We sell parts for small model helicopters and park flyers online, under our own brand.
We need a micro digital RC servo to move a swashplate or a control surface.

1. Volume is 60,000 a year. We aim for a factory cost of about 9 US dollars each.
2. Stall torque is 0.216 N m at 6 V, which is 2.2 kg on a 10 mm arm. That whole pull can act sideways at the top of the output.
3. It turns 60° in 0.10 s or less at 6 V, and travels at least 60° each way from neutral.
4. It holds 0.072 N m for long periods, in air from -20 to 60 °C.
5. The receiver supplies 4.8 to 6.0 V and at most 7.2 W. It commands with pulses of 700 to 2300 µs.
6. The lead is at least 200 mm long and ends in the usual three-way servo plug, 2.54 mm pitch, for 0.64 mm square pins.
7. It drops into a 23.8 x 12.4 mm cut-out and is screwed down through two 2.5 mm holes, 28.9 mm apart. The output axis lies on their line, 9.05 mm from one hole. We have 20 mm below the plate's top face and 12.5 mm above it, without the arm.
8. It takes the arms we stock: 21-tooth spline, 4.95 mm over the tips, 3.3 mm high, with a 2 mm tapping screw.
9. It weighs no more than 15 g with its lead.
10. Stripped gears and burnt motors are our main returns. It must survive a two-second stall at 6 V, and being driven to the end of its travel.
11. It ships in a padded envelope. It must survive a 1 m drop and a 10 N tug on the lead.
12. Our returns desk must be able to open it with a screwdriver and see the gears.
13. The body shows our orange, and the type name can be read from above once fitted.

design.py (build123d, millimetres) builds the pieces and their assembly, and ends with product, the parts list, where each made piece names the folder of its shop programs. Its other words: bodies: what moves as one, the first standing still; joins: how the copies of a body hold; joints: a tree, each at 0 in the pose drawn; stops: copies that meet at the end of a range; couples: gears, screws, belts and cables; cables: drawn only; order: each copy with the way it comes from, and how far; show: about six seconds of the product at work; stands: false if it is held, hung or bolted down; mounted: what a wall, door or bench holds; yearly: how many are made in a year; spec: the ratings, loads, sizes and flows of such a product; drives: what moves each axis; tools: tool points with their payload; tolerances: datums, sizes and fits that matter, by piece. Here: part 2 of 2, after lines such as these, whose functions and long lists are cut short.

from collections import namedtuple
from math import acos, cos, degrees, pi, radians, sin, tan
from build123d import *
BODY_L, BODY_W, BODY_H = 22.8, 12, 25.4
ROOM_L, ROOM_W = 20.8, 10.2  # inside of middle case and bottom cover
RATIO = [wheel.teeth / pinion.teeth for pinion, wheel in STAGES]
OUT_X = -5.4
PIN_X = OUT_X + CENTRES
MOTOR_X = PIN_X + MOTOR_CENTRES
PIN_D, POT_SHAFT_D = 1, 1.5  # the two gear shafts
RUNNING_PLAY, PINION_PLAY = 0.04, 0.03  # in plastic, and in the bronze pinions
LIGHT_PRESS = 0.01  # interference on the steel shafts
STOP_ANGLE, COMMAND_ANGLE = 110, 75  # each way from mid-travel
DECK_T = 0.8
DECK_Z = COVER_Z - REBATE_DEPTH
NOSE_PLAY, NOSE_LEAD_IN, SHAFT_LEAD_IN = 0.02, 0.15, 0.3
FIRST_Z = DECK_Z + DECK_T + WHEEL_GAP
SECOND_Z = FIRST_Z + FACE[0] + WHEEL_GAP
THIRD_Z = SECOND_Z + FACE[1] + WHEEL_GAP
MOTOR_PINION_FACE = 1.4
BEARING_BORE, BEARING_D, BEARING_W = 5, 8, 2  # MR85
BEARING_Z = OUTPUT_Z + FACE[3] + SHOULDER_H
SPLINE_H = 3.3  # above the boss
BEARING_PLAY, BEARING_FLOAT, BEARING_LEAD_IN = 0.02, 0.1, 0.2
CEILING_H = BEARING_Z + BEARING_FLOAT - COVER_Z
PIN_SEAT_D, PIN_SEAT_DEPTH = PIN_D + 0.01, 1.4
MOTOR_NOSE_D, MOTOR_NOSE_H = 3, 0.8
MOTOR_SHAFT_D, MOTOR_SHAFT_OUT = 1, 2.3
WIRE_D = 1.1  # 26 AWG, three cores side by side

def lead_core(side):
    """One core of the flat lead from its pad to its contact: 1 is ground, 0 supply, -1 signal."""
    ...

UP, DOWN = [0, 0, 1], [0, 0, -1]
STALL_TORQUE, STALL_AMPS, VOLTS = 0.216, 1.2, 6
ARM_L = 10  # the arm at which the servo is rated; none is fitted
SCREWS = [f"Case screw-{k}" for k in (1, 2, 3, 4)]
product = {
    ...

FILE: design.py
    "joins": [
        ["Motor pinion-1", "Motor rotor-1", "press"],
        # the splines carry the torque; retaining compound fills their play and keeps the wheels on their shoulders
        ["Second wheel-1", "Second pinion-1", "glue"],
        ["Third wheel-1", "Third pinion-1", "glue"],
        ["Gear pin-1", "Gear deck-1", "press"],
        # these three are push fits with crush ribs
        ["Potentiometer shaft-1", "Output gear-1", "press"],
        ["Bearing inner ring-1", "Output gear-1", "press"],
        ["Gear deck-1", "Top cover-1", "press"],
        ["Motor can-1", "Gear deck-1", "glue"],
        # heat-conducting adhesive on both round sides: the aluminium holds and cools the motor
        ["Motor can-1", "Middle case-1", "glue"],
        ["Control board-1", "Gear deck-1", "glue"],
        ["Potentiometer body-1", "Gear deck-1", "glue"],
        ["Insulator-1", "Control board-1", "glue"],
        ["Label-1", "Top cover-1", "glue"],
        # all solder is SAC305: tin with 3% silver and 0.5% copper
        ["Motor terminals-1", "Control board-1", "solder"],
        ["Potentiometer legs-1", "Control board-1", "solder"],
    ],
    "joints": [
        # from stop to stop; the controller uses COMMAND_ANGLE each way
        {"name": "output", "type": "hinge", "on": "case", "moves": "output", "at": [OUT_X, 0, BEARING_Z], "axis": UP, "range": [-STOP_ANGLE, STOP_ANGLE]},
        {"name": "third gear", "type": "hinge", "on": "case", "moves": "third gear", "at": [PIN_X, 0, THIRD_Z], "axis": UP},
        {"name": "second gear", "type": "hinge", "on": "case", "moves": "second gear", "at": [OUT_X, 0, SECOND_Z], "axis": UP},
        {"name": "first gear", "type": "hinge", "on": "case", "moves": "first gear", "at": [PIN_X, 0, FIRST_Z], "axis": UP},
        {"name": "rotor", "type": "hinge", "on": "case", "moves": "rotor", "at": [MOTOR_X, 0, DECK_Z], "axis": UP},
    ],
    "stops": [{"joint": "output", "at": end, "between": ["Output gear-1", "Top cover-1"]} for end in (-STOP_ANGLE, STOP_ANGLE)],
    # teeth and shafts run in grease, which isn't drawn
    "couples": [
        {"follows": "third gear", "drive": "output", "ratio": -RATIO[3], "between": ["Third pinion-1", "Output gear-1"]},
        {"follows": "second gear", "drive": "third gear", "ratio": -RATIO[2], "between": ["Second pinion-1", "Third wheel-1"]},
        {"follows": "first gear", "drive": "second gear", "ratio": -RATIO[1], "between": ["First gear-1", "Second wheel-1"]},
        {"follows": "rotor", "drive": "first gear", "ratio": -RATIO[0], "between": ["Motor pinion-1", "First gear-1"]},
    ],
    # 2.2 mN m x 155 x 0.65 at stall, a third of it for good; 60 degrees in 0.09 s at 17200 rpm, under the gears' drag
    "drives": [{"joint": "output", "by": ["Motor can-1", "Motor rotor-1"], "rated": STALL_TORQUE / 3, "peak": STALL_TORQUE, "speed": 667, "brake": False}],
    # stalled, it pulls 2.2 kg at the arm's end; with no arm fitted, that load stands on the spline
    "tools": [{"on": "Output gear-1", "at": [OUT_X, 0, BODY_H + SPLINE_H], "payload_kg": 2.2}],
    # Supply: 4.8 to 6 V from the receiver, 1.2 A stalled, on the red and the brown core (26 AWG) to J1.2 and J1.1.
    # Logic: 3.3 V, 5 mA, from regulator U2 to controller U1 and the potentiometer's track.
    # Motor: bridge of Q1 (two P-channel) and Q2 (two N-channel); its two terminals are soldered into the board at M1.
    # Potentiometer: its three legs are soldered into the board at RV1; the wiper goes to U1's converter.
    # Command: pulses of 700 to 2300 us on the orange core to J1.3. No brake and no stop button: the receiver cuts the supply.
    # U1 is programmed through TP1 and TP2; its firmware is left out
    "cables": [{"d": WIRE_D, "finish": finish, "through": lead_core(side)}
               for side, finish in ((1, "#5e4038 plastic"), (0, "#ee2f3c plastic"), (-1, "#fb8f48 plastic"))],
    "order": [
        {"put": ["Middle case-1"]},
        {"group": "motor", "steps": [
            {"put": ["Motor can-1", "Motor end cap-1", "Motor rotor-1", "Motor terminals-1"]},
            {"put": ["Motor pinion-1"], "from": UP, "travel": 4}]},
        {"group": "board", "steps": [
            {"put": ["Control board-1"]},
            {"put": ["Insulator-1"], "from": UP, "travel": 4}]},
        {"group": "chassis", "steps": [
            {"put": ["Gear deck-1"]},
            {"put": ["Gear pin-1"], "from": UP, "travel": 6},
            {"put": ["Potentiometer body-1", "Potentiometer shaft-1", "Potentiometer legs-1"], "from": DOWN, "travel": 12},
            {"put": ["@motor"], "from": DOWN, "travel": 8}]},
        {"put": ["@chassis"], "from": UP, "travel": 16},
        {"put": ["First gear-1"], "from": UP, "travel": 10},
        {"group": "second gear", "steps": [
            {"put": ["Second wheel-1"]},
            {"put": ["Second pinion-1"], "from": UP, "travel": 3}]},
        {"put": ["@second gear"], "from": UP, "travel": 10},
        {"group": "third gear", "steps": [
            {"put": ["Third wheel-1"]},
            {"put": ["Third pinion-1"], "from": UP, "travel": 3}]},
        {"put": ["@third gear"], "from": UP, "travel": 8},
        # the bearing is pressed on by its inner ring
        {"group": "output gear", "steps": [
            {"put": ["Output gear-1"]},
            {"put": ["Bearing inner ring-1", "Bearing outer ring-1"], "from": UP, "travel": 8}]},
        # pressed home on the end of the potentiometer's shaft, whose tail stands on an anvil; it keeps the other gears on
        {"put": ["@output gear"], "from": UP, "travel": 7},
        # the board comes with the lead soldered on, and with grommet and plug on the lead; its five joints are soldered from below
        {"put": ["@board"], "from": DOWN, "travel": 5},
        {"put": ["Grommet-1"], "from": DOWN, "travel": 5},
        {"put": ["Plug housing-1", "Plug contact-1", "Plug contact-2", "Plug contact-3"], "from": UP, "travel": 5},
        {"put": ["Top cover-1"], "from": UP, "travel": 15},
        {"put": ["Bottom cover-1"], "from": DOWN, "travel": 7},
        {"put": SCREWS, "from": DOWN, "travel": 20},
        {"put": ["Label-1"], "from": UP, "travel": 5},
    ],
    "show": [
        {"move": {"output": COMMAND_ANGLE}, "seconds": 1},
        {"move": {"output": -COMMAND_ANGLE}, "seconds": 2},
        {"move": {"output": 30}, "seconds": 1},
        {"move": {"output": -30}, "seconds": 0.6},
        {"move": {"output": 44}, "seconds": 0.7},
        {"move": {"output": 0}, "seconds": 0.7},
    ],
    # the seats that set the centre distances: the deck's three are reamed in one jig, the cover's pin seat is drilled and reamed in a jig that stands in the bearing's seat
    "tolerances": {
        "Gear deck": {"datums": [[OUT_X, ROOM_W / 2 + 0.2, 0], [PIN_X, (PIN_D - LIGHT_PRESS) / 2, DECK_T / 2], [MOTOR_X, 0, DECK_T / 2]],
                      "features": [{"at": [x, 0, z], "d": d, "size": "H7", "position": 0.04} for x, z, d in (
                          (OUT_X, DECK_T, POT_SHAFT_D + RUNNING_PLAY), (PIN_X, 0, PIN_D - LIGHT_PRESS), (MOTOR_X, DECK_T / 2, MOTOR_NOSE_D + NOSE_PLAY))]},
        "Top cover": {"datums": [[0, BODY_W / 2 - 0.3, 0], [OUT_X, (BEARING_D + BEARING_PLAY) / 2, CEILING_H + BEARING_W / 2]],
                      "features": [{"at": [OUT_X, 0, CEILING_H + BEARING_W / 2], "d": BEARING_D + BEARING_PLAY, "size": [-0.05, 0.04]},
                                   {"at": [PIN_X + PIN_SEAT_D / 2, 0, CEILING_H + PIN_SEAT_DEPTH / 2], "size": "H7", "position": 0.04}]},
        # running bores and the motor pinion's press fit
        **{name: {"features": [{"at": [0, 0, 0.5], "d": d + PINION_PLAY, "size": "H7"}]} for name, d in (("Second pinion", POT_SHAFT_D), ("Third pinion", PIN_D))},
        "Motor pinion": {"features": [{"at": [0, 0, MOTOR_PINION_FACE / 2], "d": MOTOR_SHAFT_D - LIGHT_PRESS, "size": [-0.006, 0]}]},
    },
    "stands": False,
    "mounted": ["Top cover-1"],
    "spec": {"grams": 13.7, "volts": 6, "watts": 7.2, "size": [None, None, BODY_H + SPLINE_H], "use": "vehicle", "celsius": [-20, 60],
             "loads": [{"joint": "output", "newton_metres": STALL_TORQUE},
                       {"on": "Output gear-1", "newtons": 1000 * STALL_TORQUE / ARM_L, "way": [0, 1, 0], "at": [OUT_X, 0, BODY_H + SPLINE_H]}]},
}
